Subject: Grab for wood chips and light waste

We are a small builder of attachments for material handlers, and we make each one to a customer's order. Biomass yards and waste stations keep asking for a large five-tine hydraulic orange peel grab for light loose goods. We expect to build 20 a year.

It must lift 12 m³, heaped, of goods up to 0.6 t/m³, so the safe load is 7.2 t. The heaps are uneven and hide the odd log, and each tine should still bite as far as it can. We want at least 25 kN at every point, anywhere in the travel, at 300 bar. Shutting from fully open may take 8 s at 150 L/min.

Shut, it has to pass down a 4.1 m round intake and be no taller than 3.4 m under the rotator. Open, its points should span a circle of at least 4.5 m. The cranes allow 5.5 t for the empty grab.

It bolts under a rotator with thirty M16 screws on a 450 mm circle, eight M24 on 380 and four 22 mm dowels on 430. The rotator's two lines end in swivel nuts for male G3/4 couplings with a 60° cone. Supply is 300 bar, relieved at 350. There is no electric supply. If either supply line bursts, the load must stay held.

It works outdoors every day in rain, grit and wet dust. Drivers will grease it. A fitter must be able to take off any one tine alone, and reach the oil connections with the rotator in place.

Our cost, painted and tested, should stay under €30,000.

We saw, turn, mill, weld, fold, roll and paint, and cut plate by laser and plasma. Castings, forgings, heat treatment, large boring, gears and hydraulics come from suppliers nearby.

# The design

**1. Digging sets the strength, not lifting**

A tine's share of the load is 7,200 × 9.81 / 5 = 14.1 kN. Even if all of it pushed straight outward at the point, 2.49 m under the hinge, the moment would be 35 kNm. Digging at 25 kN on a 2.51 m radius needs 63 kNm. I size the structure for the relief pressure of 350 bar.

**2. One cylinder for each tine**

A central cylinder with links would move all tines together, so the first to meet a log would stop the rest. At a 320 mm lever it would also need 5 × 63 / 0.32 = 980 kN, which is a 204 mm bore at 300 bar. Five cylinders on common oil let each tine go on until its own load stops it.

They extend to close. Pulling with a 100/70 cylinder gives 120 kN, or 15 kN at the point, which is too little.

**3. The brief leaves one common bore**

The hinge lies 370 mm from the centreline and 590 under the flange face. The barrel pin is 400 mm above it. The lever is 336 mm shut and 320 mm open, and larger between.

- 90 mm bore: 191 kN × 0.320 / 2.51 = 24.3 kN at the point. Too weak.
- 110 mm bore: 21.5 L for five rams, 8.6 s. Too slow.
- 100 mm bore: 236 kN, 30.0 kN at the point open and 31.6 kN shut; 17.8 L, 7.1 s.

The pins are 1,310 mm apart shut and 857 open, so 453 of a 460 mm stroke is used. Taken as a plain 70 mm rod over 1,310 mm, the ram buckles at 1,420 kN, against 275 kN at relief.

**4. Full shells, curved one way**

Narrow claws would drop chips, so each tine carries a fifth of a closed bowl. Double-curved shells would make it round, but they need press tools that 20 grabs a year can't pay for. Shells rolled one way make a pentagon instead. Its flats lie 1,505 mm from the centreline and its corners at 1,856.

Adding up the pentagon's sections (3.63 × apothem²) gives about 10.3 m³ up to the middle of the shells' top edges. The rest is heap.

The shell is 8 mm S355. Folded 6 mm gussets prop its wings from the arm. The lower part, which digs and scrapes, is 15 mm wear steel of 450 HB.

**5. A box for the arm**

A log caught at a shell's edge twists the arm. A single 60 mm plate would take the bending, but the closed box is more than ten times as stiff in torsion. Its 12 mm side plates stand 260 mm apart, with 12 mm strips on the back and a 12 mm strip and the shell on the inside.

At relief the point pushes up to 44 kN, in mid-travel where the lever is 400 mm. That makes 98 kNm at the rod pin's level. Where the lugs pass through, the flanges are about 224 mm apart, so each carries up to 438 kN. The back strip has 218 × 12 mm left beside the lug slots: 167 MPa, with the webs' help ignored.

The rod lugs belong to two 20 mm webs inside the box, which are slot welded to both strips. Lugs welded on top of the back would pull on a 12 mm plate.

**6. Pins that stand grit and come out singly**

In mid-travel, ram and point together put about 315 kN on a hinge.

- **Pins:** 42CrMo4, 59.9 mm across. With 158 kN a side and 51.5 mm from mid-bush to the middle of the ear with its boss, bending is about 385 MPa. I ask for bar with a yield of 650 MPa.
- **Bushes:** hardened steel, 64 mm long. Pressure is 158,000 / (60 × 64) = 41 MPa at the hinges, and 275,000 / (60 × 64) = 72 MPa in the cylinder eyes, which have one bush each. They need the daily grease.
- **Side thrust:** bronze washers at the hinges, with 1 mm of play a side.
- **Retention:** a three-cornered flag against a keeper bar stops each pin turning. It clears the next tine's nut, so any pin draws out alone.

**7. Both ends of travel**

At 69° a plate on the arm's back lands on two bars on the head, with 6.6 mm of stroke to spare. The points then lie on a circle of about 5.1 m; 58° would have met the brief. Shut, the piston stops on its gland. Shims behind the rod eye set where the shells meet.

**8. A head built round its oil**

A 360 × 30 mm tube carries five pairs of 20 mm cheeks. The manifold stands inside, out of the dirt. Every piston side joins one chamber and every rod side the other.

With one holding valve in the head, a burst branch hose would let the tines go, and tines partly shut on a log would trade oil and shift. So each cylinder has a double counterbalance valve of its own, bolted to a pad on the barrel where both ports open side by side, under a folded 8 mm cover. Steel pipes lead from the pad to the barrel's ends. A tine's share of the load asks at most 14.1 × 2.51 / 0.320 = 111 kN of its ram, which is 141 bar; the valve is set to 350. On a log the load can rest on fewer tines: three need 141 × 5 / 3 = 235 bar each, but two would need 141 × 5 / 2 = 352 and could give way. The next bore up shuts too slowly, so logs need a lower load limit, which the buyer has yet to agree to. The valves must still prove that they hold 7.2 t with a branch line opened, and nobody may stand under the tines.

Two DN19 hoses run from the manifold to couplings at windows just under the flange, where a spanner reaches them with the rotator on. Ten DN10 hoses leave the tube through grommets, pass a guide on each cheek, bow over the barrel pins and follow the barrels. The bow takes up the barrel's 70° swing. A hatch in the floor opens the way to the hose nuts, and the manifold comes out below.

**9. Making twenty a year**

- **Plates:** cut by laser, the thickest by plasma, then rolled or folded where needed. Tabs and slots place the main ones, so jigs stay simple. No castings or forgings to order, hence no patterns or dies.
- **Column:** sawn tube, with seats milled for the cheeks.
- **Flange and manifold:** milled, drilled and tapped.
- **Sleeves, pin bosses, back bosses, studs, bushes:** turned.
- **Pins:** sawn bar, journals induction hardened and ground.
- **Pin bores:** 3 mm a side is left until welding is done, then head and tines are bored by a supplier.
- **Wear steel:** preheated before welding.
- **Bought:** cylinders, valves, hoses, seals, grommets, shims and fasteners.

**10. Assembly and service**

1. Weld five brackets, join them to the column, then add bridge plates, flange and floor. Bore.
2. Butt ears to side plates and webs to lugs on the bench. Build each tine from the bowl outward. Bore.
3. Paint with bores and threads masked. Press in bushes and washers.
4. Lower the manifold through the flange, lead out the feed hoses, fit the branch hoses and close the hatch.
5. Crane in each tine by the boss on its back. Fit pin, shims, washer and nut.
6. Bolt valves and covers to the cylinders. Pin the cylinders, connect hoses, grease, bleed and set the rod-eye shims.

A tine is serviced shut.

**11. Check against the brief**

| Target | Verdict |
|---|---|
| 12 m³ heaped | To be tested: 10.3 m³ up to the middle of the top edges, whose corners lie lower, so at least 1.7 m³ must heap |
| 7.2 t safe load | Ram needs 35 / 0.336 = 104 kN of its 236; proof load to be tested |
| 25 kN at each point | Met: 30.0 kN at the worst end |
| Shut in 8 s | To be tested: 7.1 s at full flow, plus what the cushions add over the last 28 mm |
| Each tine bites on its own | Met by the common chambers |
| 4.1 m intake | Met: 3.71 m circle over the shell corners |
| 3.4 m tall | Met: 3.08 m |
| Points span 4.5 m | Met: about 5.1 m |
| 5.5 t empty | Design mass 4.81 t; my sum of the pieces is nearer 4.9 t without hoses and oil. To be weighed |
| Rotator screws and couplings, no electrics | Met: thirty M16 on 450 mm, eight M24 on 380, four 22 mm dowels on 430; male G3/4 with 60° cones; all hydraulic |
| Holds if a supply line bursts | Met while three or more tines share the load, missed when two do: each cylinder's own valve locks in its oil. The load asks 141 bar of it when five tines share, and 235 when three do, against a setting of 350; two alone need 352 and could give way under the full 7.2 t, so logs need a lower load limit. To be tested with 7.2 t and a branch line opened |
| One tine off alone; oil joints reached | Met; the two hose joints on the manifold are reached by lowering it through the hatch |
| Rain and grit | To be tested; depends on greasing. The 15 nipples sit 2.3 to 2.9 m above the points when shut, so drivers need a platform |
| 20 a year under €30,000 | Not costed; suppliers' prices must be added up before release. Served by cut plate and one-way shells; five holding valves instead of one add to it |

Weak spots still open:

- Shell edges shut to about 3 mm, but a hole of about 50 mm stays where the five points meet. Fine chips will trickle there. The buyer must say if he can take that; if not, the tip plates must reach closer.
- Cylinders have no guards but the covers on their valves, and the outer hoses only spiral ones. Logs can strike both, so guards must be added unless the buyer's yards can do without.
- Weld ends and slot corners see more than the 167 MPa above, and need strain gauges while a point pushes on a fixed block at 350 bar in mid-travel. Their fatigue life under daily digging isn't worked out yet, and has to be first.

design.py (build123d, millimetres) builds the pieces and their assembly, and ends with product, the parts list, where each made piece names the folder of its shop programs. Its other words: bodies: what moves as one, the first standing still; joins: how the copies of a body hold; joints: a tree, each at 0 in the pose drawn; stops: copies that meet at the end of a range; loops: pins that close a linkage; cables: drawn only; order: each copy with the way it comes from, and how far; show: about six seconds of the product at work; stands: false if it is held, hung or bolted down; mounted: what a wall, door or bench holds; part_of: the larger machine; digs: goes into the ground; carries: the load of its use; yearly: how many are made in a year; spec: the ratings, loads, sizes and flows of such a product; drives: what moves each axis; tools: tool points with their payload. Part 1 of 3:

FILE: design.py
"""Five-tine hydraulic orange peel grab for light bulk material, 12 m3, 7.2 t safe load, drawn closed.

Plates of a tine and of its bracket on the head are drawn in the tine's plane: the origin is on the
hinge, X points outward, Y up, and Z along the pins toward their flags. A straight edge in that plane
is an (angle, offset) pair: the direction of its normal, and its distance from the hinge.
"""
import math
from functools import cache

from build123d import *


# ---- Axes
TINES = 5
PITCH = 360 / TINES
FRONT = -90  # bearing of the first tine
HEIGHT = 3080  # flange face over the points
HINGE_R, HINGE_DROP = 370, 590  # from the centre line and under the flange face
BASE_R, BASE_DROP = 350, 190  # barrel pin
RAM_LENGTH, RAM_SLOPE = 1310, 30  # between the pins, closed
OPENING = 69  # a tine's swing, up to its stop bars
FIT_UP = 0.5  # to each side of what is slid in and welded
ROOT_FACE = 1  # what a bevel leaves of an edge in a butt weld
SINGLE_BEVEL, VEE_BEVEL = 45, 60  # ISO 9692-1, from the plate's face: where one edge of a butt is ground
SEAM_GAP, TAPER_GAP = 0.1, 0.4  # seams are drawn shut, and the fitter dresses a back strip's edge where it binds

# ---- Head
FLANGE_D, FLANGE_BORE, FLANGE_T, FLANGE_RELIEF = 500, 300, 38, 8
FLANGE_EASE = 3  # on the rim's lower edge, which the hoses brush when the grab is open
FLANGE_TAPS = [(16, 2, 450, 30, 6), (24, 3, 380, 8, 0)]  # for the rotator's screws: thread, pitch, circle, count, first bearing
FLANGE_TAP_DEPTH, TAP_ROOM = 26, 5  # a blind hole is drilled so much deeper than its thread
DOWEL_D, DOWEL_CIRCLE, DOWEL_BEARINGS = 22, 430, (24, 156, 204, 336)
COLUMN_D, COLUMN_WALL, HEAD_DEPTH = 360, 30, 645
COLUMN_L, COLUMN_BORE = HEAD_DEPTH - FLANGE_T, COLUMN_D - 2 * COLUMN_WALL
CHEEK_SEAT = 150  # from the centre line to the flats that are milled for the cheeks to stand on
WINDOW_D, WINDOW_DROP, WINDOW_BEARINGS = 70, 88, (90, 234)
BOTTOM_D, BOTTOM_T = 375, 15
HATCH_D, HATCH_LUG_W, HATCH_PLAY = 270, 44, 1
CARRIER_T, CARRIER_HUB_D, CARRIER_ARM_W = 12, 130, 30
LUG_CIRCLE, COVER_CIRCLE, FOOT_CIRCLE = 236, 160, 80  # screws from lugs to carrier, cover to carrier, carrier to manifold
DRAIN_D, DRAIN_CIRCLE = 20, 220
CHEEK_IN, CHEEK_T = 80, 20
CHEEK_OUT = CHEEK_IN + CHEEK_T
LOBE_R, LOBE_NORMAL, CHEEK_SETBACK = 108, 33, 12
NOTCH_W, NOTCH_H, NOTCH_R = 50, 92, 35
BAR_FROM, BAR_TO, BAR_W, BAR_T, BAR_HEEL = 95, 443, 40, 20, 32
BRIDGE_T, BRIDGE_OFFSET, BRIDGE_END = 12, 75, -260
BRIDGE_TONGUE_W, BRIDGE_TONGUE_L, BRIDGE_TONGUE_R = 50, 155, 20  # cut back for the hoses
GUIDE_R, GUIDE_T = 25, 12
GUIDE_SLOPE, GUIDE_OFFSET, GUIDE_AT = 80, 74, 136  # a hose's line, its distance from the barrel pin
RIB_T, RIB_OFFSET, RIB_TOP, RIB_TAB, RIB_BUMP_R = 15, 47, -190, (-150, -80), 22
SLEEVE_D, SLEEVE_BORE = 120, 70
BOSS_D, SPIGOT_D = 120, 80

# ---- Arm
BELLY = 1232  # widest place of the bowl, under the hinge
BACK_REACH, UPPER_R, LOWER_R = 1717, 1265, 1130
BACK_SLOPE, NOSE_SLOPE = 19, 11.5
BOX_IN, SIDE_T = 130, 12
BOX_OUT = BOX_IN + SIDE_T
TAPER_AT, TAPER_L, TAPER, TAPER_R, NOSE_AT = 176, 800, 9, 36, 935  # places along the tip plate's flat
BACK_T, BACK_RECESS, BOX_START = 12, 5, 175
EAR_R, EAR_T, EAR_BLEND, ROOT_SLOPE = 113, 25, 300, 16
EAR_OUT = BOX_IN + EAR_T
EAR_BOSS_T = 10
MOUTH, MOUTH_R = [(418, -19), (144, -45), (290, -213)], 55  # fish-mouth seam between ear and side plate
ROOT_T, ROOT_SHOULDER, ROOT_END = 15, 25, 125
STOP_T, STOP_L, FORK_AT, FORK_R, FORK_W, HORN_R = 15, 345, 120, 30, 120, 50
DIAPHRAGM_T, DIAPHRAGM_CLIP = 8, 20
NOSE_BLOCK_L, NOSE_BLOCK_T = 50, 25
STRIP_T, STRIP_W, STRIP_SLOPE, STRIP_L = 12, 344, 26, 540
STRIP_STEP = 26.5  # angle at which the side plates step down from the strip onto the shell
SLOT_L, SLOT_PLAY = 150, 5
STRIP_SLOTS, STRIP_SLOT_START, STRIP_SLOT_PITCH = 6, 55, 200
BACK_SLOTS, HORN_SLOT = [(64.5, 71), (54.5, 61.5)], (32, 50)  # angles on the back's upper arc
WEB_JOINT, LUG_END = (58.5, 52.5), (21, 29)  # angles on the inner strip and on the back
LUG_IN, LUG_T, LUG_R, LUG_HEEL, LUG_LEAN, LUG_FRONT, LUG_VALLEY, LUG_FILLET = 35, 20, 70, 100, 15, 140, 45, 120
LUG_OUT = LUG_IN + LUG_T
HOLD_D, EAR_HOLD_R = 6, 43  # hold-down holes for boring, under flag and washer
LUG_HOLDS = [(760, -420), (920, -440), (1030, -640)]  # the same inside the box
SADDLE_T, SADDLE_AT, SADDLE_TOP_W, SADDLE_SKIRT, SADDLE_STEP, SADDLE_DRAIN_R = 12, 100, 140, 45, 12, 24
BACK_BOSS_D, BACK_BOSS_H, BACK_BOSS_THREAD = 70, 40, 24

# ---- Shell
SHELL_REACH, SHELL_R, SHELL_T, SHELL_GAP = 1505, 960, 8, 2
SHELL_TOP, SHELL_TOP_SLOPE, SHELL_CORNER_R, SHELL_FILLET = 665, 11, 230, 110  # top edge, under the hinge at the middle
SHOULDER_ANGLES, SHOULDER_FOOT, SHOULDER_OUT = (12, 14), 6, 4  # the shell's side, where it leaves the seam toward the top edge
VEE = [(228, -640), (65, -910)]  # seam between inner strip and shell, across and up
TIP_SEAM, TIP_R, TIP_T, TIP_SLOPE, TIP_L = 54, 850, 15, 21.5, 958
GUSSET_T, GUSSET_R = 6, 16
MAIN_RISE, MAIN_SLOPE, MAIN_FLANKS, MAIN_END = 210, 13.5, (45, 45), 960
LOW_AT, LOW_RISE, LOW_SLOPE, LOW_FLANKS, LOW_END, LOW_SPAN = 160, 178, 23, (42, 69.5), 535, (15, 670)

# ---- Pins and bushes
PIN_BORE, PIN_PLAY, PIN_PROUD = 60, 0.1, 28  # H7 / e8
PIN_D = PIN_BORE - PIN_PLAY
BORE_STOCK, FACE_STOCK = 3, 2  # left in the bores and on the forks' faces until the welding is done
PIN_END_D, PIN_END_R = 55, 0.5  # stepped down for the flag
PIN_SPARE = 4  # a pin is so much longer than its fork, so that its nut seats on the pin however the fork was welded
PIN_FLOAT, PIN_SHIM_D = 0.5, 75
LEAD_IN, FORK_LEAD_IN, SIDE_PLAY = 1, 3, 1  # play to each side, between machined faces
BUSH_SEAT, BUSH_GRIP, BUSH_L = 75, 0.09, 64  # in H7
BUSH_BORE = PIN_BORE + 0.15  # D9; the press takes 0.08 of it
GROOVE_W, GROOVE_DEPTH, GREASE_HOLE = 6, 1.5, 5
THRUST_T, BUSH_PROUD = 8, 7
SLEEVE_L = 2 * (BOX_IN - EAR_BOSS_T - SIDE_PLAY - THRUST_T)
BOSS_IN = BUSH_L / 2 + SIDE_PLAY  # the bosses locate a cylinder sideways, and its rod eye floats between the lugs
FLAG_T, FLAG_APOTHEM, FLAG_CORNER_R = 15, 35, 12
KEEPER_L, KEEPER_W, KEEPER_R, KEEPER_GAP = 80, 16, 5, 1
HINGE_KEEPER = 75  # direction from the hinge pin to its keeper bar
DISC_D, DISC_T, DISC_CHAMFER, BOLT_D, BOLT_HOLE = 100, 10, 2, 20, 22
BARREL_BOLT_L, ROD_BOLT_L = 280, 180
WASHER_T, WASHER_HOLE = 8, 49
STUD_D, STUD_L, STUD_PITCH = 48, 60, 3  # the hinge pin's threaded end. Its lock nut only retains, and is tightened to 800 Nm
STUD_RELIEF_D, STUD_RELIEF_W = 43.6, 6  # DIN 76
STUD_SEAT = EAR_OUT + PIN_SPARE
# The hinge pin is longer than the lathe takes: its threaded end is turned on its own and welded on
STUD_COLLAR_D, STUD_COLLAR_L, STUD_BEVEL, STUD_SPIGOT_D, STUD_SPIGOT_L = 59.5, 12, 8, 25, 10
STUD_JOINT, STUD_SEAT_DEPTH = STUD_SEAT - STUD_COLLAR_L, STUD_SPIGOT_L + 2
CENTRE_D = 20  # a 90 degree centre in that end
PULLER_D, PULLER_CORE, PULLER_DEPTH = 20, 17.5, 30
NIPPLE_D, NIPPLE_PITCH, NIPPLE_SHANK = 10, 1, 6  # DIN 71412 A, M10 x 1
SLEEVE_NIPPLE, BASE_NIPPLE, ROD_NIPPLE = 15, 55, 120  # the ways that they point

# ---- Cylinder, 100 / 70 x 460; places are measured from the barrel pin
BARREL_D, BORE_D, ROD_D, EYE_D, EYE_W = 125, 100, 70, 170, 60
CAP_AT, CAP_R, BARREL_END, GLAND_END, GLAND_COLLAR_D, ROD_END, EYE_NECK_D = 90, 25, 735, 743, 112, 1220, 56
FLOOR_AT, GLAND_AT, PISTON_L = 130, 650, 60
PISTON_AT = GLAND_AT - PISTON_L
CUSHION_L, CUSHION_PLAY, TAIL_D, COLLAR_D = 28, 0.4, 40, 74  # the rod's tail and collar throttle the last of each stroke
WELL_AT, WELL_D, WELL_END = 100, 50, 123  # behind the land that the tail enters
GLAND_GALLERY = (BORE_D, 90, 6, 12)  # a groove under the port: outside, inside, place, width
SHIM_T = 3
PISTON_THREAD, EYE_THREAD, EYE_THREAD_L, GLAND_THREAD_AT, CYLINDER_PITCH = 48, 42, 34, 700, 2
GLAND_THREAD, BORE_LEAD_IN = 105, 7  # the piston and its seals pass inside this thread, and a cone leads them into the bore
BARREL_THREAD_AT = GLAND_THREAD_AT - 1.5 * CYLINDER_PITCH
PORT_BOSS_D, PIPE_D, PIPE_BORE, PIPE_UP = 40, 16, 10, 84
END_BOSSES, END_BOSS_UP, PORTS, PAD_UP, PAD_W = (116, 662), 102, (341, 369), 100, 84  # both ports open in the pad, under the holding valve
VALVE_AT = sum(PORTS) / 2
SEAL_SQUEEZE = 0.15  # of a groove's depth
PISTON_SEAL = (BORE_D, 85, 23.5, 13)  # its groove: outside, inside, place on the carrier, width
WEAR_BAND, WEAR_BAND_PITCH = (BORE_D, 95, 4, 15), 37
ROD_SEAL, WIPER, GLAND_SEAL = (85, ROD_D, 55, 12), (80, ROD_D, 82, 7), (BORE_D, 94, 32, 5)

# ---- Oil ways
G38, G34 = (16.662, 1.337), (26.441, 1.814)  # ISO 228 ports G3/8 and G3/4: diameter and pitch
MANIFOLD_APOTHEM, MANIFOLD_CORNER_R, MANIFOLD_H = 72, 5, 115
BRANCH_LEVELS, BRANCH_SPLAYS = (72, 40), (-14, 14)  # closing chamber above, opening chamber below; a tine's ports lie to each side of it
BRANCH_D, GALLERY_D, G38_CORE, PORT_THREAD, PORT_DEPTH, FEED_PITCH = 10, 16, 15.25, 14, 19, 46
GALLERY_POINT = 2.9  # left by a 140 degree drill
FOOT_SCREW, FOOT_SCREW_L, FOOT_HOLE, FOOT_SINK = 10, 25, 11, 22.5  # ISO 10642 M10
M10_TAP = (18, 8.5, 1.5)  # depth, drill, pitch
VALVE_W, VALVE_L, VALVE_H, INLET_UP, CARTRIDGE_SPAN = 140, 86, 60, 20, 44
VALVE_SCREW, VALVE_SCREW_L, VALVE_SCREW_SPAN = 10, 65, 60  # ISO 4762 M10, on a square
COVER_T, COVER_END, COVER_LOW, COVER_R = 8, 106, 8, 12  # folded down in front of the valve's cartridges
O_RING_BORE, O_RING_CORD, O_RING_SEAT = 14, 3, 2.4
BONDED_SEAL, FEED_SEAL = (23.8, 16.7, 2), (34.9, 26.5, 2.5)  # self-centring, for G3/8 and G3/4: outside, inside, thickness
HOSE_D, HOSE_SIDE, HOSE_BEND = 21, 52, 85  # a branch hose is 17 across, in a spiral guard
HOSE_CREST = (60, 112, 3)  # where it comes over the barrel pin: along the barrel, above it, and its lean
HOSE_END_D, STRAIGHT_END_L, FERRULE_D, FERRULE_L, STUD_END_L = 19, 68, 24, 36, 12
FEED_HOSE_D, FEED_END_L, FEED_FERRULE_D, FEED_FERRULE_L, FEED_STUD_L = 30, 90, 38, 68, 16
FEED_OUT, FEED_BEND, FEED_CONE_D = FLANGE_D / 2, 165, 22.9  # the feeds end under the flange's rim, with their threads beyond it
GROMMET_HOLE, GROMMET_LIP = 34, 4  # a hose's straight end passes the bare hole


# ---- Lines and points in the tine's plane
def way(angle):
    return Vector(math.cos(math.radians(angle)), math.sin(math.radians(angle)))


def tan(angle):
    return math.tan(math.radians(angle))


def line(angle, through, beyond=0):
    return angle, Vector(through).dot(way(angle)) + beyond


def on(edge, along=0, off=0):
    """The point on an edge, so far clockwise from the foot of its normal and so far off it."""
    return way(edge[0]) * (edge[1] + off) + way(edge[0] - 90) * along


def station(edge, point):
    return point.dot(way(edge[0] - 90))


def meet(edge, other):
    turn = math.radians(edge[0] - other[0])
    return on(edge, (other[1] - edge[1] * math.cos(turn)) / math.sin(turn))


def reach(edge, centre, radius):
    """Where an edge runs into a circle, as a place along the edge."""
    return station(edge, centre) - math.sqrt(radius**2 - (edge[1] - centre.dot(way(edge[0]))) ** 2)


def across(edge, along=0, off=0):
    """The plane of a plate that lies along an edge and spans the arm."""
    return Plane(on(edge, along, off), x_dir=way(edge[0] - 90), z_dir=way(edge[0]))


def arc(centre, radius, start, end):
    return ThreePointArc(*[centre + way(a) * radius for a in (start, (start + end) / 2, end)])


def both_sides(half):
    """A symmetric outline from its corners on one side of the X axis."""
    return [*half, *[(x, -y) for x, y in reversed(half) if y]]


def corners_at(sketch, *points):
    return [sketch.vertices().sort_by_distance(p)[0] for p in points]


BASE_PIN = Vector(BASE_R - HINGE_R, HINGE_DROP - BASE_DROP)
ROD_PIN = BASE_PIN + way(-RAM_SLOPE) * RAM_LENGTH
UPPER_C = Vector(BACK_REACH - HINGE_R - UPPER_R, -BELLY)
LOWER_C = Vector(BACK_REACH - HINGE_R - LOWER_R, -BELLY)
SHELL_C = Vector(SHELL_REACH - HINGE_R - SHELL_R, -BELLY)
TIP_C = SHELL_C + way(-TIP_SEAM) * (SHELL_R - TIP_R)
BACK = line(90 - BACK_SLOPE, UPPER_C, UPPER_R)
NOSE = line(NOSE_SLOPE - 90, LOWER_C, LOWER_R)
STRIP_R = SHELL_R - SHELL_T + STRIP_T  # strip and shell are flush inside the bowl
STRIP = line(90 - STRIP_SLOPE, SHELL_C, STRIP_R)
TIP = line(TIP_SLOPE - 90, TIP_C, TIP_R)
ROOT = (270 - ROOT_SLOPE, EAR_R)
STRIP_START, TIP_START = station(STRIP, SHELL_C) - STRIP_L, station(TIP, TIP_C)
STRIP_BUTT = line(STRIP[0] - 90, on(STRIP, STRIP_START))
BOX_END = (BACK[0] - 90, BOX_START)
FOLD = (TIP[0] - 90, TIP_START + TAPER_AT)
UNDER_BACK = BACK_RECESS + BACK_T
STOP = (BACK[0] + OPENING, BACK[1] - BACK_RECESS + STOP_T)
HEEL = line(-LUG_LEAN, ROD_PIN, LUG_HEEL)
RIB, BRIDGE = (LOBE_NORMAL, RIB_OFFSET), (LOBE_NORMAL, BRIDGE_OFFSET)
GUIDE = line(GUIDE_SLOPE, BASE_PIN, -GUIDE_AT)
CHEEK_FOOT = CHEEK_SEAT - HINGE_R
BEARINGS = [FRONT + k * PITCH for k in range(TINES)]
BRANCHES = [(b + splay, level) for b in BEARINGS for splay, level in zip(BRANCH_SPLAYS, BRANCH_LEVELS)]
FEED_BEARING = BEARINGS[1] + BRANCH_SPLAYS[1]  # the second gallery meets the opening port that points this way
FEEDS = [Rot(0, 0, FEED_BEARING) * Pos(x, 0, MANIFOLD_H) for x in (0, FEED_PITCH)]
PAD = Plane((VALVE_AT, PAD_UP, 0), x_dir=(1, 0, 0), z_dir=(0, 1, 0))  # the holding valve's seat on its barrel
OUTLETS, INLETS = [port - VALVE_AT for port in PORTS], (-HOSE_SIDE, HOSE_SIDE)  # places along the valve, and across it
VALVE_SCREWS = [(x * VALVE_SCREW_SPAN / 2, y * VALVE_SCREW_SPAN / 2) for x in (1, -1) for y in (1, -1)]
LUG_SCREWS, COVER_SCREWS = ([way(b + PITCH / 2) * circle / 2 for b in BEARINGS] for circle in (LUG_CIRCLE, COVER_CIRCLE))
FOOT_SCREWS = [way(b + BRANCH_SPLAYS[1] + PITCH / 2) * FOOT_CIRCLE / 2 for b in BEARINGS]  # between the opening ports
GROMMET_AT, FEED_GROMMET_AT = (math.sqrt((COLUMN_BORE / 2) ** 2 - (d / 2 + GROMMET_LIP) ** 2) for d in (GROMMET_HOLE, WINDOW_D))  # inner lips on the bore
ROD_PIN_OPEN = ROD_PIN.rotate(Axis.Z, OPENING) - BASE_PIN
STROKE = RAM_LENGTH - ROD_PIN_OPEN.length
BARREL_SWING = RAM_SLOPE + math.degrees(math.atan2(ROD_PIN_OPEN.Y, ROD_PIN_OPEN.X))
ON_BASE = (Align.CENTER, Align.CENTER, Align.MIN)
HANGING = (Align.CENTER, Align.CENTER, Align.MAX)
FLIP = Rot(180, 0, 0)
WIDE, MARGIN = 2400, 300  # more than any plate's width; how far a trimming outline overshoots


def rims(part, radius):
    return part.edges().filter_by(GeomType.CIRCLE).filter_by(lambda e: abs(e.radius - radius) < 1e-3)


def radial(bearing, radius, z=0):
    """A plane that faces outward from the Z axis."""
    return Plane(way(bearing) * radius + Vector(0, 0, z), x_dir=(0, 0, 1), z_dir=way(bearing))


def ring(outside, inside, length, start=0):
    with BuildPart() as piece:
        with BuildSketch(Plane.XY.offset(start)):
            Circle(outside / 2)
            Circle(inside / 2, mode=Mode.SUBTRACT)
        extrude(amount=length)
    return piece.part


def blind_thread(thread, depth, core):
    """What a tap and its drill take out, from Z = 0 down."""
    with BuildPart() as hole:
        Cylinder(thread / 2, depth, align=HANGING)
        Cylinder(core / 2, depth + TAP_ROOM, align=HANGING)
    return hole.part


# ---- Head
def make_flange():
    with BuildPart() as flange:
        add(ring(FLANGE_D, FLANGE_BORE, FLANGE_T))
        chamfer(rims(flange, FLANGE_BORE / 2).sort_by(Axis.Z)[0], FLANGE_RELIEF)
        chamfer(rims(flange, FLANGE_D / 2).sort_by(Axis.Z)[0], FLANGE_EASE)
        chamfer(flange.edges().filter_by(GeomType.CIRCLE).group_by(Axis.Z)[-1], LEAD_IN)
        for thread, pitch, circle, count, first in FLANGE_TAPS:
            with Locations((0, 0, FLANGE_T)), PolarLocations(circle / 2, count, first):
                add(blind_thread(thread, FLANGE_TAP_DEPTH, thread - pitch), mode=Mode.SUBTRACT)
        with Locations([way(b) * DOWEL_CIRCLE / 2 for b in DOWEL_BEARINGS]):
            Hole(DOWEL_D / 2)
    return flange.part


def make_column():
    with BuildPart() as column:
        add(ring(COLUMN_D, COLUMN_BORE, COLUMN_L))
        with BuildSketch(), PolarLocations(CHEEK_SEAT, TINES, FRONT):
            with Locations([(0, side * (CHEEK_IN + CHEEK_T / 2)) for side in (1, -1)]):
                Rectangle(COLUMN_WALL, CHEEK_T + 2 * FIT_UP, align=(Align.MIN, Align.CENTER))
        extrude(amount=COLUMN_L, mode=Mode.SUBTRACT)
        with BuildSketch(*[radial(b, COLUMN_D / 2, HEAD_DEPTH - WINDOW_DROP) for b in WINDOW_BEARINGS]):
            Circle(WINDOW_D / 2)
        extrude(amount=-2 * COLUMN_WALL, mode=Mode.SUBTRACT)
        with Locations([radial(b, COLUMN_D / 2, CARRIER_T + level) for b, level in BRANCHES]):  # for the hoses' grommets
            Hole(GROMMET_HOLE / 2, 2 * COLUMN_WALL)
    return column.part


def hatch(play):
    """The opening under the manifold, round five lugs."""
    with BuildSketch() as opening:
        Circle(HATCH_D / 2 - play)
        with PolarLocations((LUG_CIRCLE + HATCH_D) / 4, TINES, FRONT + PITCH / 2):
            SlotCenterToCenter((HATCH_D - LUG_CIRCLE) / 2, HATCH_LUG_W + 2 * play, mode=Mode.SUBTRACT)
    return opening.sketch


def from_below(points):
    return [Pos(p) * FLIP for p in points]


def make_bottom_plate():
    with BuildPart() as bottom:
        with BuildSketch():
            Circle(BOTTOM_D / 2)
            add(hatch(0), mode=Mode.SUBTRACT)
        extrude(amount=BOTTOM_T)
        with Locations(from_below(LUG_SCREWS)):
            CounterSinkHole(FOOT_HOLE / 2, FOOT_SINK / 2, counter_sink_angle=90)
    return bottom.part


def make_hatch_cover():
    """Lies flush in the bottom plate. With it off, the ten hose nuts are reached from below"""
    with BuildPart() as cover:
        with BuildSketch():
            add(hatch(HATCH_PLAY))
            with PolarLocations(DRAIN_CIRCLE / 2, TINES, FRONT):
                Circle(DRAIN_D / 2, mode=Mode.SUBTRACT)
        extrude(amount=BOTTOM_T)
        with Locations(from_below(COVER_SCREWS)):
            CounterSinkHole(FOOT_HOLE / 2, FOOT_SINK / 2, counter_sink_angle=90)
    return cover.part


def make_manifold_carrier():
    """Lies on the hatch's lugs. Turned off them, it comes out below with the manifold, and the rotator stays on"""
    with BuildPart() as carrier:
        with BuildSketch():
            Circle(CARRIER_HUB_D / 2)
            with PolarLocations(LUG_CIRCLE / 4, TINES, FRONT + PITCH / 2):
                SlotCenterToCenter(LUG_CIRCLE / 2, CARRIER_ARM_W)
            with Locations(LUG_SCREWS + COVER_SCREWS):
                Circle(FOOT_SCREW / 2, mode=Mode.SUBTRACT)
        extrude(amount=CARRIER_T)
        with Locations(from_below(FOOT_SCREWS)):
            CounterSinkHole(FOOT_HOLE / 2, FOOT_SINK / 2, counter_sink_angle=90)
    return carrier.part


def make_cheek():
    top, foot = HINGE_DROP - FLANGE_T, HINGE_DROP - HEAD_DEPTH
    brow, chin, sole = (STOP[0], STOP[1] + CHEEK_SETBACK), (LOBE_NORMAL, LOBE_R), (ROOT[0], LOBE_R)
    with BuildPart() as cheek:
        with BuildSketch():
            with BuildLine():
                Polyline(on(sole), meet(sole, (90, foot)), (CHEEK_FOOT, foot), (CHEEK_FOOT, top), (FLANGE_D / 2 - HINGE_R, top),
                         on(STOP, BAR_TO, BAR_W), on(brow, BAR_TO), meet(brow, chin), on(chin))
                arc(Vector(), LOBE_R, chin[0], sole[0] - 360)
            make_face()
            with Locations(way(-RAM_SLOPE) * (SEAM_GAP - FIT_UP)):  # the sleeve lies against the side that the ram loads
                Circle(SLEEVE_D / 2 + FIT_UP, mode=Mode.SUBTRACT)
            with Locations(BASE_PIN):
                Circle(SPIGOT_D / 2 + FIT_UP, mode=Mode.SUBTRACT)
            with Locations(on(RIB, sum(RIB_TAB) / 2, RIB_T / 2)):  # slot for the rib's tab
                Rectangle(RIB_T + 2 * FIT_UP, RIB_TAB[1] - RIB_TAB[0] + 2 * FIT_UP, rotation=RIB[0], mode=Mode.SUBTRACT)
        extrude(amount=CHEEK_T, dir=(0, 0, 1))
    return cheek.part


def make_notched_cheek():
    """The cheek beside one of the column's two windows."""
    with BuildPart() as cheek:
        add(make_cheek())
        with BuildSketch():
            with Locations((CHEEK_FOOT, HINGE_DROP - FLANGE_T)):
                RectangleRounded(2 * NOTCH_W, 2 * NOTCH_H, NOTCH_R)
        extrude(amount=CHEEK_T, mode=Mode.SUBTRACT)
    return cheek.part


def make_stop_bar():
    with BuildPart() as bar:
        with BuildSketch() as outline:
            Rectangle(BAR_TO - BAR_FROM, BAR_W, align=Align.MIN)
            fillet(corners_at(outline, (0, BAR_W)), BAR_HEEL)
        extrude(amount=BAR_T)
    return bar.part


def make_bridge_plate():
    """Ties two cheeks behind the barrel's eye. The hoses pass on both sides of its tongue."""
    centre = station(BRIDGE, meet(BRIDGE, (0, -HINGE_R)))
    with BuildPart() as bridge:
        with BuildSketch() as outline:
            shoulder, tip = BRIDGE_END - BRIDGE_TONGUE_L, BRIDGE_END
            Polygon(*both_sides([(tip, BRIDGE_TONGUE_W / 2), (shoulder, BRIDGE_TONGUE_W / 2), (shoulder, CHEEK_IN), (centre, CHEEK_IN)]), align=None)
            fillet(outline.vertices().group_by(Axis.X)[-1], BRIDGE_TONGUE_R)
            with Locations((centre, 0)):
                Ellipse(COLUMN_D / 2 / way(BRIDGE[0]).Y, COLUMN_D / 2, mode=Mode.SUBTRACT)
        extrude(amount=BRIDGE_T, dir=(0, 0, 1))
    return bridge.part


def make_hose_guide():
    """Stands on a cheek's inner face, and keeps a hose off the plates' edges. The origin is in its hole"""
    with BuildPart() as guide:
        with BuildSketch():
            Circle(GUIDE_R)
            Rectangle(2 * GUIDE_R, CHEEK_IN - HOSE_SIDE, align=(Align.CENTER, Align.MAX))
            Circle(GROMMET_HOLE / 2, mode=Mode.SUBTRACT)
        extrude(amount=GUIDE_T)
    return guide.part


def make_sleeve_rib():
    """Stands on the hinge sleeve, and is tabbed through both cheeks."""
    foot, tab_end = reach(RIB, Vector(), SLEEVE_D / 2), CHEEK_OUT + BAR_T
    with BuildPart() as rib:
        with BuildSketch() as outline:
            Polygon(*both_sides([(foot, CHEEK_IN), (RIB_TAB[1], CHEEK_IN), (RIB_TAB[1], tab_end), (RIB_TAB[0], tab_end),
                                 (RIB_TAB[0], CHEEK_IN), (RIB_TOP, CHEEK_IN)]), align=None)
            fillet(corners_at(outline, (RIB_TAB[0], tab_end), (RIB_TAB[0], -tab_end)), RIB_T)
            with Locations((RIB_TOP + RIB_BUMP_R / 3, 0)):
                Circle(RIB_BUMP_R)
        extrude(amount=RIB_T, dir=(0, 0, 1))
    return rib.part


def make_hinge_sleeve():
    with BuildPart() as sleeve:
        add(ring(SLEEVE_D, SLEEVE_BORE, SLEEVE_L, -SLEEVE_L / 2))
        with Locations(Pos(0, 0, SLEEVE_L / 2), FLIP * Pos(0, 0, SLEEVE_L / 2)):
            Cylinder(BUSH_SEAT / 2, BUSH_L - BUSH_PROUD, align=HANGING, mode=Mode.SUBTRACT)
        ends = sleeve.edges().filter_by(GeomType.CIRCLE).group_by(Axis.Z)
        chamfer(ends[0] + ends[-1], LEAD_IN)
        with Locations(radial(0, SLEEVE_D / 2)):  # the nipple feeds the room between the bushes
            Cylinder(NIPPLE_D / 2, SLEEVE_D / 2, align=HANGING, mode=Mode.SUBTRACT)
    return sleeve.part


def make_pin_boss():
    """Z = 0 is the shoulder on the cheek's inner face."""
    with BuildPart() as boss:
        Cylinder(BOSS_D / 2, CHEEK_IN - BOSS_IN, align=HANGING)
        Cylinder(SPIGOT_D / 2, CHEEK_T, align=ON_BASE)
        Hole(PIN_BORE / 2)
        chamfer(rims(boss, BOSS_D / 2).sort_by(Axis.Z)[0], FORK_LEAD_IN)
        chamfer(rims(boss, PIN_BORE / 2) + rims(boss, SPIGOT_D / 2).sort_by(Axis.Z)[-1:], LEAD_IN)
    return boss.part


# ---- Tine: outlines that several plates share
@cache
def arm_profile():
    lean = SIDE_T * way(TAPER).Y * way(TIP_SLOPE).Y  # the tapered plate's outer edge hangs so much lower
    nose, floor = (FOLD[0], TIP_START + NOSE_AT), (90, HINGE_DROP - HEIGHT + lean)
    crown = meet(BACK, (90, EAR_R))
    with BuildSketch() as profile:
        with BuildLine():
            Polyline((0, EAR_R), crown, UPPER_C + way(BACK[0]) * UPPER_R)
            arc(UPPER_C, UPPER_R, BACK[0], 0)
            arc(LOWER_C, LOWER_R, 0, NOSE[0])
            Polyline(LOWER_C + way(NOSE[0]) * LOWER_R, meet(NOSE, floor), meet(floor, nose), meet(nose, TIP), on(TIP, TIP_START))
            arc(TIP_C, TIP_R, TIP[0], -TIP_SEAM)
            on_shell = arc(SHELL_C, SHELL_R, -TIP_SEAM, STRIP_STEP)
            on_strip = arc(SHELL_C, STRIP_R, STRIP_STEP, STRIP[0])
            Line(on_shell @ 1, on_strip @ 0)
            Polyline(on_strip @ 1, on(STRIP, STRIP_START), meet(STRIP_BUTT, ROOT), on(ROOT))
            arc(Vector(), EAR_R, ROOT[0], 90)
        make_face()
        fillet(corners_at(profile, crown), EAR_BLEND)
    return profile.sketch


@cache
def ear_zone():
    """All that lies on the hinge's side of the fish-mouth seam."""
    upper, throat, lower = map(Vector, MOUTH)
    with BuildSketch() as zone:
        Polygon(upper, upper + way(BACK[0]) * MARGIN, (-MARGIN, MARGIN), (-MARGIN, -MARGIN), lower - way(STRIP[0]) * MARGIN, lower, throat, align=None)
        fillet(corners_at(zone, throat), MOUTH_R)
    return zone.sketch


def mouth_edge(back):
    """The same zone, out to a line so far back from the seam."""
    with BuildSketch() as zone:
        add(ear_zone())
        if back:
            offset(amount=back, kind=Kind.INTERSECTION)
    return zone.sketch


def butt(point, normal, side):
    """A straight weld edge across the tine: X along it, Y into the plate, Z out of the face that is ground."""
    return Plane(point, x_dir=(0, 0, side), z_dir=way(normal))


def ground(blank, angle, *edges):
    """A plate with the bevel for a butt weld on each of these edges."""
    rise, run = 2 * TIP_T, 2 * TIP_T / tan(angle)
    with BuildPart() as plate:
        add(blank)
        with BuildSketch(*[Plane(edge.origin, x_dir=edge.y_dir, z_dir=edge.x_dir) for edge in edges]):
            Polygon((-run, -rise), (run, rise), (-run, rise), align=None)
        extrude(amount=WIDE, both=True, mode=Mode.SUBTRACT)
    return plate.part


TIP_BUTT = butt(TIP_C + way(-TIP_SEAM) * (TIP_R - ROOT_FACE), 180 - TIP_SEAM, -1)
UPPER_BUTT, LOWER_BUTT = (butt((BACK_REACH - HINGE_R - UNDER_BACK + ROOT_FACE, -BELLY), 0, side) for side in (-1, 1))
NOSE_GAP = meet((FOLD[0], TIP_START + NOSE_AT), (NOSE[0], NOSE[1] - UNDER_BACK)).dot(way(TIP[0])) - TIP[1]
NOSE_EDGE = Plane((0, 0, NOSE_GAP - SEAM_GAP), x_dir=(0, 1, 0), z_dir=(0, 0, 1))


@cache
def box_room():
    """The inside of the arm's box, from the root diaphragm to the belly."""
    root = (BOX_END[0], BOX_START + DIAPHRAGM_T)
    with BuildSketch() as room:
        with BuildLine():
            Polyline(SHELL_C + way(STRIP[0]) * STRIP_R, meet(root, STRIP), on(BACK, root[1], -UNDER_BACK), UPPER_C + way(BACK[0]) * (UPPER_R - UNDER_BACK))
            arc(UPPER_C, UPPER_R - UNDER_BACK, BACK[0], 0)
            Line(UPPER_C + way(0) * (UPPER_R - UNDER_BACK), SHELL_C + way(0) * STRIP_R)
            arc(SHELL_C, STRIP_R, 0, STRIP[0])
        make_face()
    return room.sketch


def band(centre, inner, outer, start, end):
    with BuildSketch() as sketch:
        with BuildLine():
            first, second = arc(centre, inner, start, end), arc(centre, outer, start, end)
            Line(first @ 0, second @ 0)
            Line(first @ 1, second @ 1)
        make_face()
    return sketch.sketch


def strip_band(start, end, depth):
    """A stretch of the inner strip, by lengths from its root, and so deep under its upper face."""
    angle = lambda s: STRIP[0] - math.degrees((s - STRIP_L) / STRIP_R)
    with BuildSketch() as sketch:
        if start < STRIP_L:
            ends = (STRIP_START + start, STRIP_START + min(end, STRIP_L))
            Polygon(on(STRIP, ends[0], -depth), on(STRIP, ends[1], -depth), on(STRIP, ends[1]), on(STRIP, ends[0]), align=None)
        if end > STRIP_L:
            add(band(SHELL_C, STRIP_R - depth, STRIP_R, angle(max(start, STRIP_L)), angle(end)))
    return sketch.sketch


def strip_slots(inset, depth):
    starts = [STRIP_SLOT_START + k * STRIP_SLOT_PITCH for k in range(STRIP_SLOTS)]
    return [strip_band(s + inset, s + SLOT_L - inset, depth) for s in starts]


def back_slots(slots, inset, depth):
    under, turn = UPPER_R - UNDER_BACK, math.degrees(inset / UPPER_R)
    return [band(UPPER_C, under, under + depth, start + turn, end - turn) for start, end in slots]


def box_cut(angles):
    """A straight cut across the box: the points where it meets the inner strip and the back."""
    return SHELL_C + way(angles[0]) * STRIP_R, UPPER_C + way(angles[1]) * (UPPER_R - UNDER_BACK)


def cut_line(angles):
    inner, outer = box_cut(angles)
    return line(Vector(1, 0).get_signed_angle(outer - inner, Vector(0, 0, 1)) - 90, inner)


LUG_BUTT_ENDS, LUG_BUTT, WEB_BUTT = box_cut(LUG_END), cut_line(LUG_END), cut_line(WEB_JOINT)
WEB_EDGES = [Plane(sum(box_cut(WEB_JOINT), Vector()) / 2 + Vector(0, 0, LUG_T / 2 + side * ROOT_FACE),
                   x_dir=way(WEB_BUTT[0] + 90) * side, z_dir=(0, 0, side)) for side in (1, -1)]


def rootward_of(angles):
    inner, outer = box_cut(angles)
    ahead = (outer - inner).normalized() * WIDE
    aside = ahead.rotate(Axis.Z, 90)
    with BuildSketch() as zone:
        Polygon(inner - ahead, inner + ahead, inner + ahead + aside, inner - ahead + aside, align=None)
    return zone.sketch


def prism(sketch):
    with BuildPart() as solid:
        extrude(sketch, WIDE, both=True)
    return solid.part


@cache
def sector():
    """A tine's fifth of the bowl, less the gap to its neighbours."""
    apex = SHELL_GAP / tan(PITCH / 2) - HINGE_R
    with BuildSketch(Plane.XZ) as plan:
        Polygon(*both_sides([(apex, 0), (apex + WIDE, -WIDE * tan(PITCH / 2))]), align=None)
    with BuildPart() as solid:
        extrude(plan.sketch, HEIGHT, both=True)
    return solid.part


@cache
def bowl_front():
    """Shell and inner strip as seen from outside: a neck that flares into the shell's top edge."""
    inner = SHELL_R - SHELL_T
    top = lambda x: (x, -SHELL_TOP - x * tan(SHELL_TOP_SLOPE))
    rim = lambda a: ((SHELL_C.X + HINGE_R + inner * way(a).X) * tan(PITCH / 2) + SHOULDER_OUT, inner * way(a).Y - BELLY)
    with BuildSketch(Plane.ZY) as front:
        with BuildLine():
            low, high = (Vector(rim(a)) for a in SHOULDER_ANGLES)
            shoulder = IntersectingLine(low, high - low, Line(top(0), top(WIDE), mode=Mode.PRIVATE), mode=Mode.PRIVATE) @ 1
            half = [(STRIP_W / 2, 0), top(STRIP_W / 2), (shoulder.X, shoulder.Y), rim(SHOULDER_FOOT), (rim(SHOULDER_FOOT)[0] + MARGIN / 3, -HEIGHT)]
            Polyline(*half, *[(-x, y) for x, y in reversed(half)], close=True)
        make_face()
        for (x, y), radius in (half[1], SHELL_FILLET), (half[2], SHELL_CORNER_R):
            fillet(corners_at(front, (x, y), (-x, y)), radius)
    return prism(front.sketch)


@cache
def tongue():
    """The inner strip's share of the bowl, down to the vee-shaped seam."""
    half = [(VEE[0][0], 0), *VEE]
    with BuildSketch(Plane.ZY) as front:
        Polygon(*half, *[(-x, y) for x, y in reversed(half)], align=None)
    return prism(front.sketch)


def taper(edge_at, side):
    """The side plate's inner face, as a line in the plane of the tip plate."""
    start, knee = TIP_START - WIDE, FOLD[1]
    with BuildLine(across(TIP, off=edge_at)) as path:
        FilletPolyline((start, side * BOX_IN), (knee, side * BOX_IN), (knee + TAPER_L, side * (BOX_IN - TAPER_L * tan(TAPER))), radius=TAPER_R)
    return path.wire()


def between_sides(clear):
    """The room between the side plates, so much narrower on each side."""
    half, end = BOX_IN - clear, TIP_START + NOSE_AT
    with BuildSketch(across(TIP)) as plan:
        Polygon(*both_sides([(end, half - (end - FOLD[1]) * tan(TAPER)), (FOLD[1], half), (TIP_START - WIDE, half)]), align=None)
    return prism(plan.sketch)


def swept(path, direction=Vector(0, 0, 1), length=WIDE):
    """The hollow face of a bent plate, before its outline is cut."""
    return Shell.extrude(path.moved(Location(direction * -length / 2)), direction * length)


def formed(skin, thickness, outward):
    """A plate on that face, its edges square to the sheet as the laser leaves them."""
    with BuildPart() as piece:
        for face in skin:
            thicken(face, thickness, normal_override=outward(face.position_at(0.5, 0.5)))
    return piece.part


def trimmed(skin, keep=(), drop=()):
    faces = list(skin.faces())
    for solid in keep:
        faces = [f for face in faces for f in (face & solid).faces()] if faces else []
    for solid in drop:
        faces = [f for face in faces for f in (face - solid).faces()]
    return faces


# ---- Tine
def make_shell():
    with BuildLine() as path:
        arc(SHELL_C, SHELL_R - SHELL_T, 45, -TIP_SEAM)
    skin = trimmed(swept(path.wire()), keep=[sector(), bowl_front()], drop=[tongue()])
    return formed(skin, SHELL_T, lambda p: way(0))


def tip_blank():
    inner = TIP_R - TIP_T
    with BuildLine() as path:
        bend = arc(TIP_C, inner, -TIP_SEAM, TIP[0])
        Line(bend @ 1, on(TIP, TIP_START + TIP_L, -TIP_T))
    return formed(trimmed(swept(path.wire()), keep=[sector()]), TIP_T, lambda p: way(TIP[0]))


def make_tip_plate():
    """Its bevel is inside the bowl, where the weld runs out the step to the shell."""
    return ground(tip_blank(), SINGLE_BEVEL, TIP_BUTT)


def make_inner_strip():
    with BuildLine() as path:
        bend = arc(SHELL_C, STRIP_R - STRIP_T, STRIP[0], 10)
        Line(on(STRIP, STRIP_START + FIT_UP, -STRIP_T), bend @ 0)
    skin = trimmed(swept(path.wire()), keep=[bowl_front(), tongue()])
    with BuildPart() as strip:
        add(formed(skin, STRIP_T, lambda p: way(STRIP[0])))
        for slot in strip_slots(0, STRIP_T):
            for z in (LUG_IN, -LUG_OUT):
                extrude(Pos(0, 0, z - FIT_UP) * slot, LUG_T + 2 * FIT_UP, dir=(0, 0, 1), mode=Mode.SUBTRACT)
    return strip.part


def side_blank():
    with BuildSketch() as outline:
        add(arm_profile())
        add(ear_zone(), mode=Mode.SUBTRACT)
    skin = trimmed(swept(taper(0, -1), way(TIP[0]), 3 * WIDE), keep=[prism(outline.sketch)])
    return formed(skin, SIDE_T, lambda p: (0, 0, 1))


def make_side_plate_left():
    """Its nose is bevelled on the inner face, which is flush with the ear's"""
    depth = SIDE_T - ROOT_FACE
    with BuildPart() as plate:
        add(side_blank())
        extrude(Pos(0, 0, BOX_IN) * mouth_edge(depth / tan(SINGLE_BEVEL)), depth, dir=(0, 0, 1), taper=90 - SINGLE_BEVEL, mode=Mode.SUBTRACT)
    return plate.part


def make_side_plate_right():
    return mirror(make_side_plate_left(), Plane.XY)


def ear_holds():
    return [way(HINGE_KEEPER + turn) * EAR_HOLD_R for turn in range(60, 360, 120)]


def make_hinge_ear():
    with BuildPart() as ear:
        with BuildSketch():
            add(arm_profile())
            add(ear_zone(), mode=Mode.INTERSECT)
        extrude(amount=EAR_T, dir=(0, 0, 1))
        with Locations((0, 0, EAR_T)):
            CounterSinkHole(PIN_BORE / 2, PIN_BORE / 2 + LEAD_IN, counter_sink_angle=90)
        with Locations(ear_holds()):
            Hole(HOLD_D / 2)
    return ear.part


def make_ear_boss():
    """Lengthens the pin's seat, and is faced for the thrust washer once the tine is welded. Z = 0 lies on the ear"""
    with BuildPart() as boss:
        add(ring(SLEEVE_D, PIN_BORE, EAR_BOSS_T))
        chamfer(rims(boss, SLEEVE_D / 2).sort_by(Axis.Z)[-1], FORK_LEAD_IN)
        chamfer(rims(boss, PIN_BORE / 2).sort_by(Axis.Z)[-1], LEAD_IN)
    return boss.part


def web_blank():
    with BuildPart() as web:
        with BuildSketch():
            add(box_room())
            add(strip_slots(SLOT_PLAY, STRIP_T / 2))
            add(back_slots(BACK_SLOTS, SLOT_PLAY, BACK_T / 2))
            add(rootward_of(WEB_JOINT), mode=Mode.INTERSECT)
        extrude(amount=LUG_T, dir=(0, 0, 1))
    return web.part


def make_arm_web():
    """Carries the lug's load to the root; its tabs are slot welded into both strips.

    With the lug it is longer than the mill takes, so it is cut apart, and bevelled on both faces for a K weld
    """
    return ground(web_blank(), SINGLE_BEVEL, *WEB_EDGES)


def make_rod_lug():
    """The web's lower part, with a horn that stands out through the back strip."""
    skin, under = UPPER_R - BACK_RECESS, UPPER_R - UNDER_BACK
    top, front = line(90, ROD_PIN, LUG_R), line(LUG_FRONT, ROD_PIN, LUG_R)
    heel, toe = on(HEEL, reach(HEEL, UPPER_C, skin)), UPPER_C + way(HORN_SLOT[1]) * skin
    valley = meet(front, line(90, ROD_PIN, -LUG_VALLEY))
    sunk = lambda p: UPPER_C + (p - UPPER_C).normalized() * (under - LUG_R)
    with BuildPart() as lug:
        with BuildSketch() as outline:
            Polygon(sunk(heel), heel, meet(HEEL, top), meet(top, front), valley, toe, sunk(toe), align=None)
            fillet(corners_at(outline, meet(HEEL, top), meet(top, front)), LUG_R)
            fillet(corners_at(outline, valley), LUG_FILLET)
            add(box_room())
            add(strip_slots(SLOT_PLAY, STRIP_T / 2))
            add(rootward_of(WEB_JOINT), mode=Mode.SUBTRACT)
            add(rootward_of(LUG_END), mode=Mode.INTERSECT)
        extrude(amount=LUG_T, dir=(0, 0, 1))
        with Locations((ROD_PIN.X, ROD_PIN.Y, LUG_T)):
            CounterSinkHole(PIN_BORE / 2, PIN_BORE / 2 + LEAD_IN, counter_sink_angle=90)
        with Locations(LUG_HOLDS):
            Hole(HOLD_D / 2)
    return lug.part


def upper_back_blank():
    with BuildPart() as strip:
        with BuildSketch():
            add(band(UPPER_C, UPPER_R - UNDER_BACK, UPPER_R - BACK_RECESS, 0, BACK[0]))
            ends = (BOX_START, station(BACK, UPPER_C))
            Polygon(*[on(BACK, end, -UNDER_BACK) for end in ends], *[on(BACK, end, -BACK_RECESS) for end in reversed(ends)], align=None)
        extrude(amount=BOX_IN - SEAM_GAP, both=True)
        for slot in back_slots(BACK_SLOTS, 0, BACK_T) + back_slots([HORN_SLOT], -SLOT_PLAY, BACK_T):
            for z in (LUG_IN, -LUG_OUT):
                extrude(Pos(0, 0, z - FIT_UP) * slot, LUG_T + 2 * FIT_UP, dir=(0, 0, 1), mode=Mode.SUBTRACT)
    return strip.part


def lower_back_blank():
    with BuildLine() as path:
        bend = arc(LOWER_C, LOWER_R - UNDER_BACK, 0, NOSE[0])
        Line(bend @ 1, bend @ 1 + way(NOSE[0] - 90) * TIP_L)
    skin = trimmed(swept(path.wire()), keep=[between_sides(TAPER_GAP)])
    return formed(skin, BACK_T, lambda p: p - LOWER_C)


def make_upper_back_strip():
    """The back's two arcs meet in a V at the belly, where the diaphragm backs the weld."""
    return ground(upper_back_blank(), VEE_BEVEL, UPPER_BUTT)


def make_lower_back_strip():
    return ground(lower_back_blank(), VEE_BEVEL, LOWER_BUTT)


def diaphragm(depth, clipped=True):
    """A bulkhead in the box. Clipped corners let the box's long welds run through"""
    with BuildPart() as bulkhead:
        with BuildSketch() as outline:
            Rectangle(depth, 2 * BOX_IN, align=(Align.MIN, Align.CENTER))
            if clipped:
                chamfer(outline.vertices(), DIAPHRAGM_CLIP)
        extrude(amount=DIAPHRAGM_T)
    return bulkhead.part


def make_root_diaphragm():
    """The box's end wall, welded tight all round."""
    return diaphragm((meet(BOX_END, STRIP) - on(BACK, BOX_START, -UNDER_BACK)).length, clipped=False)


def nose_blank():
    half = BOX_IN - SEAM_GAP - (NOSE_AT - TAPER_AT) * tan(TAPER)
    with BuildPart() as block:
        with BuildSketch():
            Polygon(*both_sides([(-NOSE_BLOCK_L, half + NOSE_BLOCK_L * tan(TAPER)), (0, half)]), align=None)
        extrude(amount=NOSE_BLOCK_T, dir=(0, 0, 1))
    return block.part


def make_nose_block():
    """Fills the box's point, ground to the back strip's slope, and is welded tight to all four plates. The origin is at its tip"""
    return ground(nose_blank(), TIP_SLOPE - NOSE_SLOPE, NOSE_EDGE)


def make_lug_diaphragm():
    """Butts on the ends of both lugs, and leads their thrust into the side plates."""
    return diaphragm((LUG_BUTT_ENDS[1] - LUG_BUTT_ENDS[0]).length - DIAPHRAGM_CLIP)


def make_belly_diaphragm():
    return diaphragm(BACK_REACH - UNDER_BACK - SHELL_REACH)


def make_nose_diaphragm():
    face = (FOLD[0], FOLD[1] - 2 * DIAPHRAGM_T)
    return diaphragm(station(face, on(TIP)) - reach(face, LOWER_C, LOWER_R - UNDER_BACK))


def make_root_plate():
    """Ties the ears under the hinge, and shields the joint from the load. It ends clear of the inner strip, so that the pocket drains."""
    start = station(ROOT, meet(STRIP_BUTT, ROOT))
    with BuildPart() as root:
        with BuildSketch():
            Polygon(*both_sides([(ROOT_END, CHEEK_OUT), (ROOT_SHOULDER, CHEEK_OUT), (ROOT_SHOULDER, EAR_OUT), (start, EAR_OUT)]), align=None)
        extrude(amount=ROOT_T, dir=(0, 0, 1))
    return root.part


def make_stop_plate():
    """Lands on the stop bars when the tine is open. Its fork makes room for the barrel."""
    half = CHEEK_OUT + BAR_T
    with BuildPart() as stop:
        with BuildSketch() as outline:
            Polygon(*both_sides([(FORK_AT, 0), (FORK_AT, FORK_R), (STOP_L, FORK_W / 2), (STOP_L, half), (0, half)])[1:], align=None)
            fillet(corners_at(outline, (FORK_AT, FORK_R), (FORK_AT, -FORK_R)), FORK_R)
            fillet(corners_at(outline, (STOP_L, FORK_W / 2), (STOP_L, -FORK_W / 2)), HORN_R)
        extrude(amount=STOP_T, dir=(0, 0, 1))
    return stop.part

def make_saddle():
    length = reach(HEEL, UPPER_C, UPPER_R - BACK_RECESS) - station(HEEL, ROD_PIN) - SADDLE_AT
    inside, step = BOX_IN - FIT_UP, length - SADDLE_STEP
    with BuildPart() as saddle:
        with BuildSketch():
            half = [(length, inside), (step, inside), (step, BOX_OUT), (length - SADDLE_SKIRT, BOX_OUT), (0, SADDLE_TOP_W / 2)]
            Polygon(*both_sides(half), align=None)
            with Locations((length, 0)):
                Circle(SADDLE_DRAIN_R, mode=Mode.SUBTRACT)
        extrude(amount=SADDLE_T, dir=(0, 0, 1))
    return saddle.part


def gusset(seat, along, rise, slope, flanks, end, span):
    """A folded pyramid that leans on the left side plate and runs out on the shell."""
    up, ahead = way(seat[0]), way(seat[0] - 90)
    ridge = Vector(0, 0, 1) * way(slope).X - up * way(slope).Y
    section = Plane(on(seat, along, rise) + Vector(0, 0, BOX_OUT), x_dir=ahead, z_dir=ridge)
    with BuildLine(section) as path:
        FilletPolyline((-MARGIN * tan(flanks[0]), -MARGIN), (0, 0), (MARGIN * tan(flanks[1]), -MARGIN), radius=GUSSET_R)
    with BuildSketch() as bowl:
        with BuildLine():
            arc(SHELL_C, SHELL_R, 90, -TIP_SEAM)
            bend = arc(TIP_C, TIP_R, -TIP_SEAM, TIP[0])
            Polyline(bend @ 1, on(TIP, TIP_START + WIDE), (-WIDE, 0), SHELL_C + way(90) * SHELL_R)
        make_face()
    with BuildPart() as zone:
        with Locations(across(seat, sum(span) / 2)):
            Box(span[1] - span[0], end, 3 * MARGIN, align=(Align.CENTER, Align.MAX, Align.CENTER))
    skin = trimmed(swept(path.wire(), ridge), keep=[zone.part], drop=[prism(bowl.sketch), beside_arm()])
    return formed(skin, GUSSET_T, lambda p: up)


@cache
def beside_arm():
    """The arm out to the left side plate's outer face."""
    with BuildSketch(across(TIP)) as plan:
        knee, end = FOLD[1] + SIDE_T * tan(TAPER / 2), FOLD[1] + TAPER_L
        Polygon(*both_sides([(end, BOX_OUT - (end - knee) * tan(TAPER)), (knee, BOX_OUT), (TIP_START - WIDE, BOX_OUT)]), align=None)
    return prism(plan.sketch)


def make_main_gusset():
    belly = line(0, SHELL_C, SHELL_R)
    return gusset(belly, BELLY, MAIN_RISE, MAIN_SLOPE, MAIN_FLANKS, MAIN_END, (BELLY - MARGIN, BELLY + MARGIN))


def make_lower_gusset_left():
    return gusset(TIP, TIP_START + LOW_AT, LOW_RISE, LOW_SLOPE, LOW_FLANKS, LOW_END, [TIP_START + s for s in LOW_SPAN])


def make_lower_gusset_right():
    return mirror(make_lower_gusset_left(), Plane.XY)


def make_back_boss():
    """Takes an ISO 3266 M24 eyebolt, by which the tine is craned in."""
    with BuildPart() as boss:
        add(ring(BACK_BOSS_D, BACK_BOSS_THREAD, BACK_BOSS_H))
        chamfer(boss.edges().filter_by(GeomType.CIRCLE).group_by(Axis.Z)[-1], 2 * LEAD_IN)
    return boss.part


# ---- Pins, their flags and their bushes
def stepped_pin(start, shoulder):
    with BuildPart() as pin:
        with Locations((0, 0, shoulder)):
            Cylinder(PIN_D / 2, shoulder - start, align=HANGING)
            Cylinder(PIN_END_D / 2, PIN_PROUD, align=ON_BASE)
        fillet(rims(pin, PIN_END_D / 2).sort_by(Axis.Z)[0], PIN_END_R)
        chamfer(pin.edges().filter_by(GeomType.CIRCLE).sort_by(Axis.Z)[0], LEAD_IN)
        chamfer(pin.edges().filter_by(GeomType.CIRCLE).sort_by(Axis.Z)[-1], 2 * LEAD_IN)
    return pin.part


def make_hinge_pin():
    with BuildPart() as pin:
        add(stepped_pin(-STUD_JOINT, EAR_OUT))
        with Locations((0, 0, -STUD_JOINT)):  # centres the stud
            Cylinder(STUD_SPIGOT_D / 2, STUD_SEAT_DEPTH, align=ON_BASE, mode=Mode.SUBTRACT)
        fillet(rims(pin, STUD_SPIGOT_D / 2).sort_by(Axis.Z)[-1], PIN_END_R)
        with Locations((0, 0, EAR_OUT + PIN_PROUD)):  # thread for a puller
            add(blind_thread(PULLER_D, PULLER_DEPTH, PULLER_CORE), mode=Mode.SUBTRACT)
    return pin.part


def make_pin_stud():
    """Z = 0 is the face of its collar, on which the washer seats: the nut's pull stays in this piece and doesn't cross the weld."""
    with BuildPart() as stud:
        Cylinder(STUD_COLLAR_D / 2, STUD_COLLAR_L, align=HANGING)
        chamfer(rims(stud, STUD_COLLAR_D / 2).sort_by(Axis.Z)[0], STUD_BEVEL)
        chamfer(rims(stud, STUD_COLLAR_D / 2).sort_by(Axis.Z)[-1], LEAD_IN)
        Cylinder((STUD_SPIGOT_D - PIN_PLAY) / 2, STUD_COLLAR_L + STUD_SPIGOT_L, align=HANGING)
        Cylinder(STUD_RELIEF_D / 2, STUD_RELIEF_W, align=ON_BASE)
        with Locations((0, 0, STUD_L)):
            Cylinder(STUD_D / 2, STUD_L - STUD_RELIEF_W, align=HANGING)
        chamfer(stud.edges().filter_by(GeomType.CIRCLE).sort_by(Axis.Z)[0], LEAD_IN)
        chamfer(stud.edges().filter_by(GeomType.CIRCLE).sort_by(Axis.Z)[-1], 2 * LEAD_IN)
        with Locations((0, 0, STUD_L)):
            Cone(0, CENTRE_D / 2, CENTRE_D / 2, align=HANGING, mode=Mode.SUBTRACT)
    return stud.part


def hollow_pin(half_span):
    with BuildPart() as pin:
        add(stepped_pin(-half_span - PIN_SPARE, half_span))
        Hole(BOLT_HOLE / 2)
    return pin.part


def make_barrel_pin():
    return hollow_pin(CHEEK_OUT)


def make_rod_pin():
    return hollow_pin(LUG_OUT)


def make_flag():
    """Its +X side lies against the keeper bar."""
    with BuildPart() as flag:
        with BuildSketch() as outline:
            RegularPolygon(FLAG_APOTHEM, 3, major_radius=False, rotation=60)
            fillet(outline.vertices(), FLAG_CORNER_R)
            Circle(PIN_END_D / 2 + FIT_UP, mode=Mode.SUBTRACT)
        extrude(amount=FLAG_T)
    return flag.part


def make_keeper_bar():
    with BuildPart() as keeper:
        with BuildSketch() as outline:
            Rectangle(KEEPER_W, KEEPER_L, align=(Align.MIN, Align.CENTER))
            fillet(outline.vertices().group_by(Axis.X)[-1], KEEPER_R)
        extrude(amount=FLAG_T)
    return keeper.part


def make_bush():
    outside = BUSH_SEAT + BUSH_GRIP
    with BuildPart() as bush:
        add(ring(outside, BUSH_BORE, BUSH_L, -BUSH_L / 2))
        chamfer(bush.edges().filter_by(GeomType.CIRCLE), LEAD_IN)
        with BuildSketch(Plane.XZ):  # grease grooves, inside and outside
            with Locations((BUSH_BORE / 2, 0), (outside / 2, 0)):
                Polygon(*both_sides([(GROOVE_DEPTH, GROOVE_W / 2), (0, GROOVE_W / 2 + GROOVE_DEPTH), (-GROOVE_DEPTH, GROOVE_W / 2)]), align=None)
        revolve(axis=Axis.Z, mode=Mode.SUBTRACT)
        with Locations(radial(0, 0)):
            Cylinder(GREASE_HOLE / 2, outside, align=ON_BASE, mode=Mode.SUBTRACT)
    return bush.part


def make_thrust_washer():
    """Pressed on the nose of its bush, so that it stays there while the tine is craned in."""
    with BuildPart() as washer:
        add(ring(SLEEVE_D, BUSH_SEAT, THRUST_T))
        chamfer(rims(washer, BUSH_SEAT / 2).sort_by(Axis.Z)[0], LEAD_IN / 2)
        chamfer(rims(washer, SLEEVE_D / 2).sort_by(Axis.Z)[-1], FORK_LEAD_IN)
    return washer.part


def make_pin_shim():
    """A pack, chosen for each fork, drawn as one ring"""
    return ring(PIN_SHIM_D, PIN_BORE, PIN_SPARE - PIN_FLOAT)


def make_nut_washer():
    return ring(DISC_D, WASHER_HOLE, WASHER_T)


def make_retaining_disc():
    with BuildPart() as disc:
        add(ring(DISC_D, BOLT_HOLE, DISC_T))
        chamfer(rims(disc, DISC_D / 2).sort_by(Axis.Z)[-1], DISC_CHAMFER)
    return disc.part


# ---- Manifold and valve cover
def make_valve_cover():
    """Lies on a holding valve, and shields its cartridges and screws. Origin and axes are the valve's"""
    end, top = COVER_END + COVER_T, VALVE_H + COVER_T
    with BuildPart() as cover:
        with BuildSketch(Plane.XZ) as outline:
            Polygon((-VALVE_L / 2, VALVE_H), (COVER_END, VALVE_H), (COVER_END, COVER_LOW), (end, COVER_LOW), (end, top), (-VALVE_L / 2, top), align=None)
            fillet(corners_at(outline, (COVER_END, VALVE_H)), COVER_R)
            fillet(corners_at(outline, (end, top)), COVER_R + COVER_T)
        extrude(amount=VALVE_W / 2, both=True)
        with Locations([(0, y, top) for y in INLETS]):
            CounterSinkHole(FOOT_HOLE / 2, FOOT_SINK / 2, counter_sink_angle=90)
    return cover.part
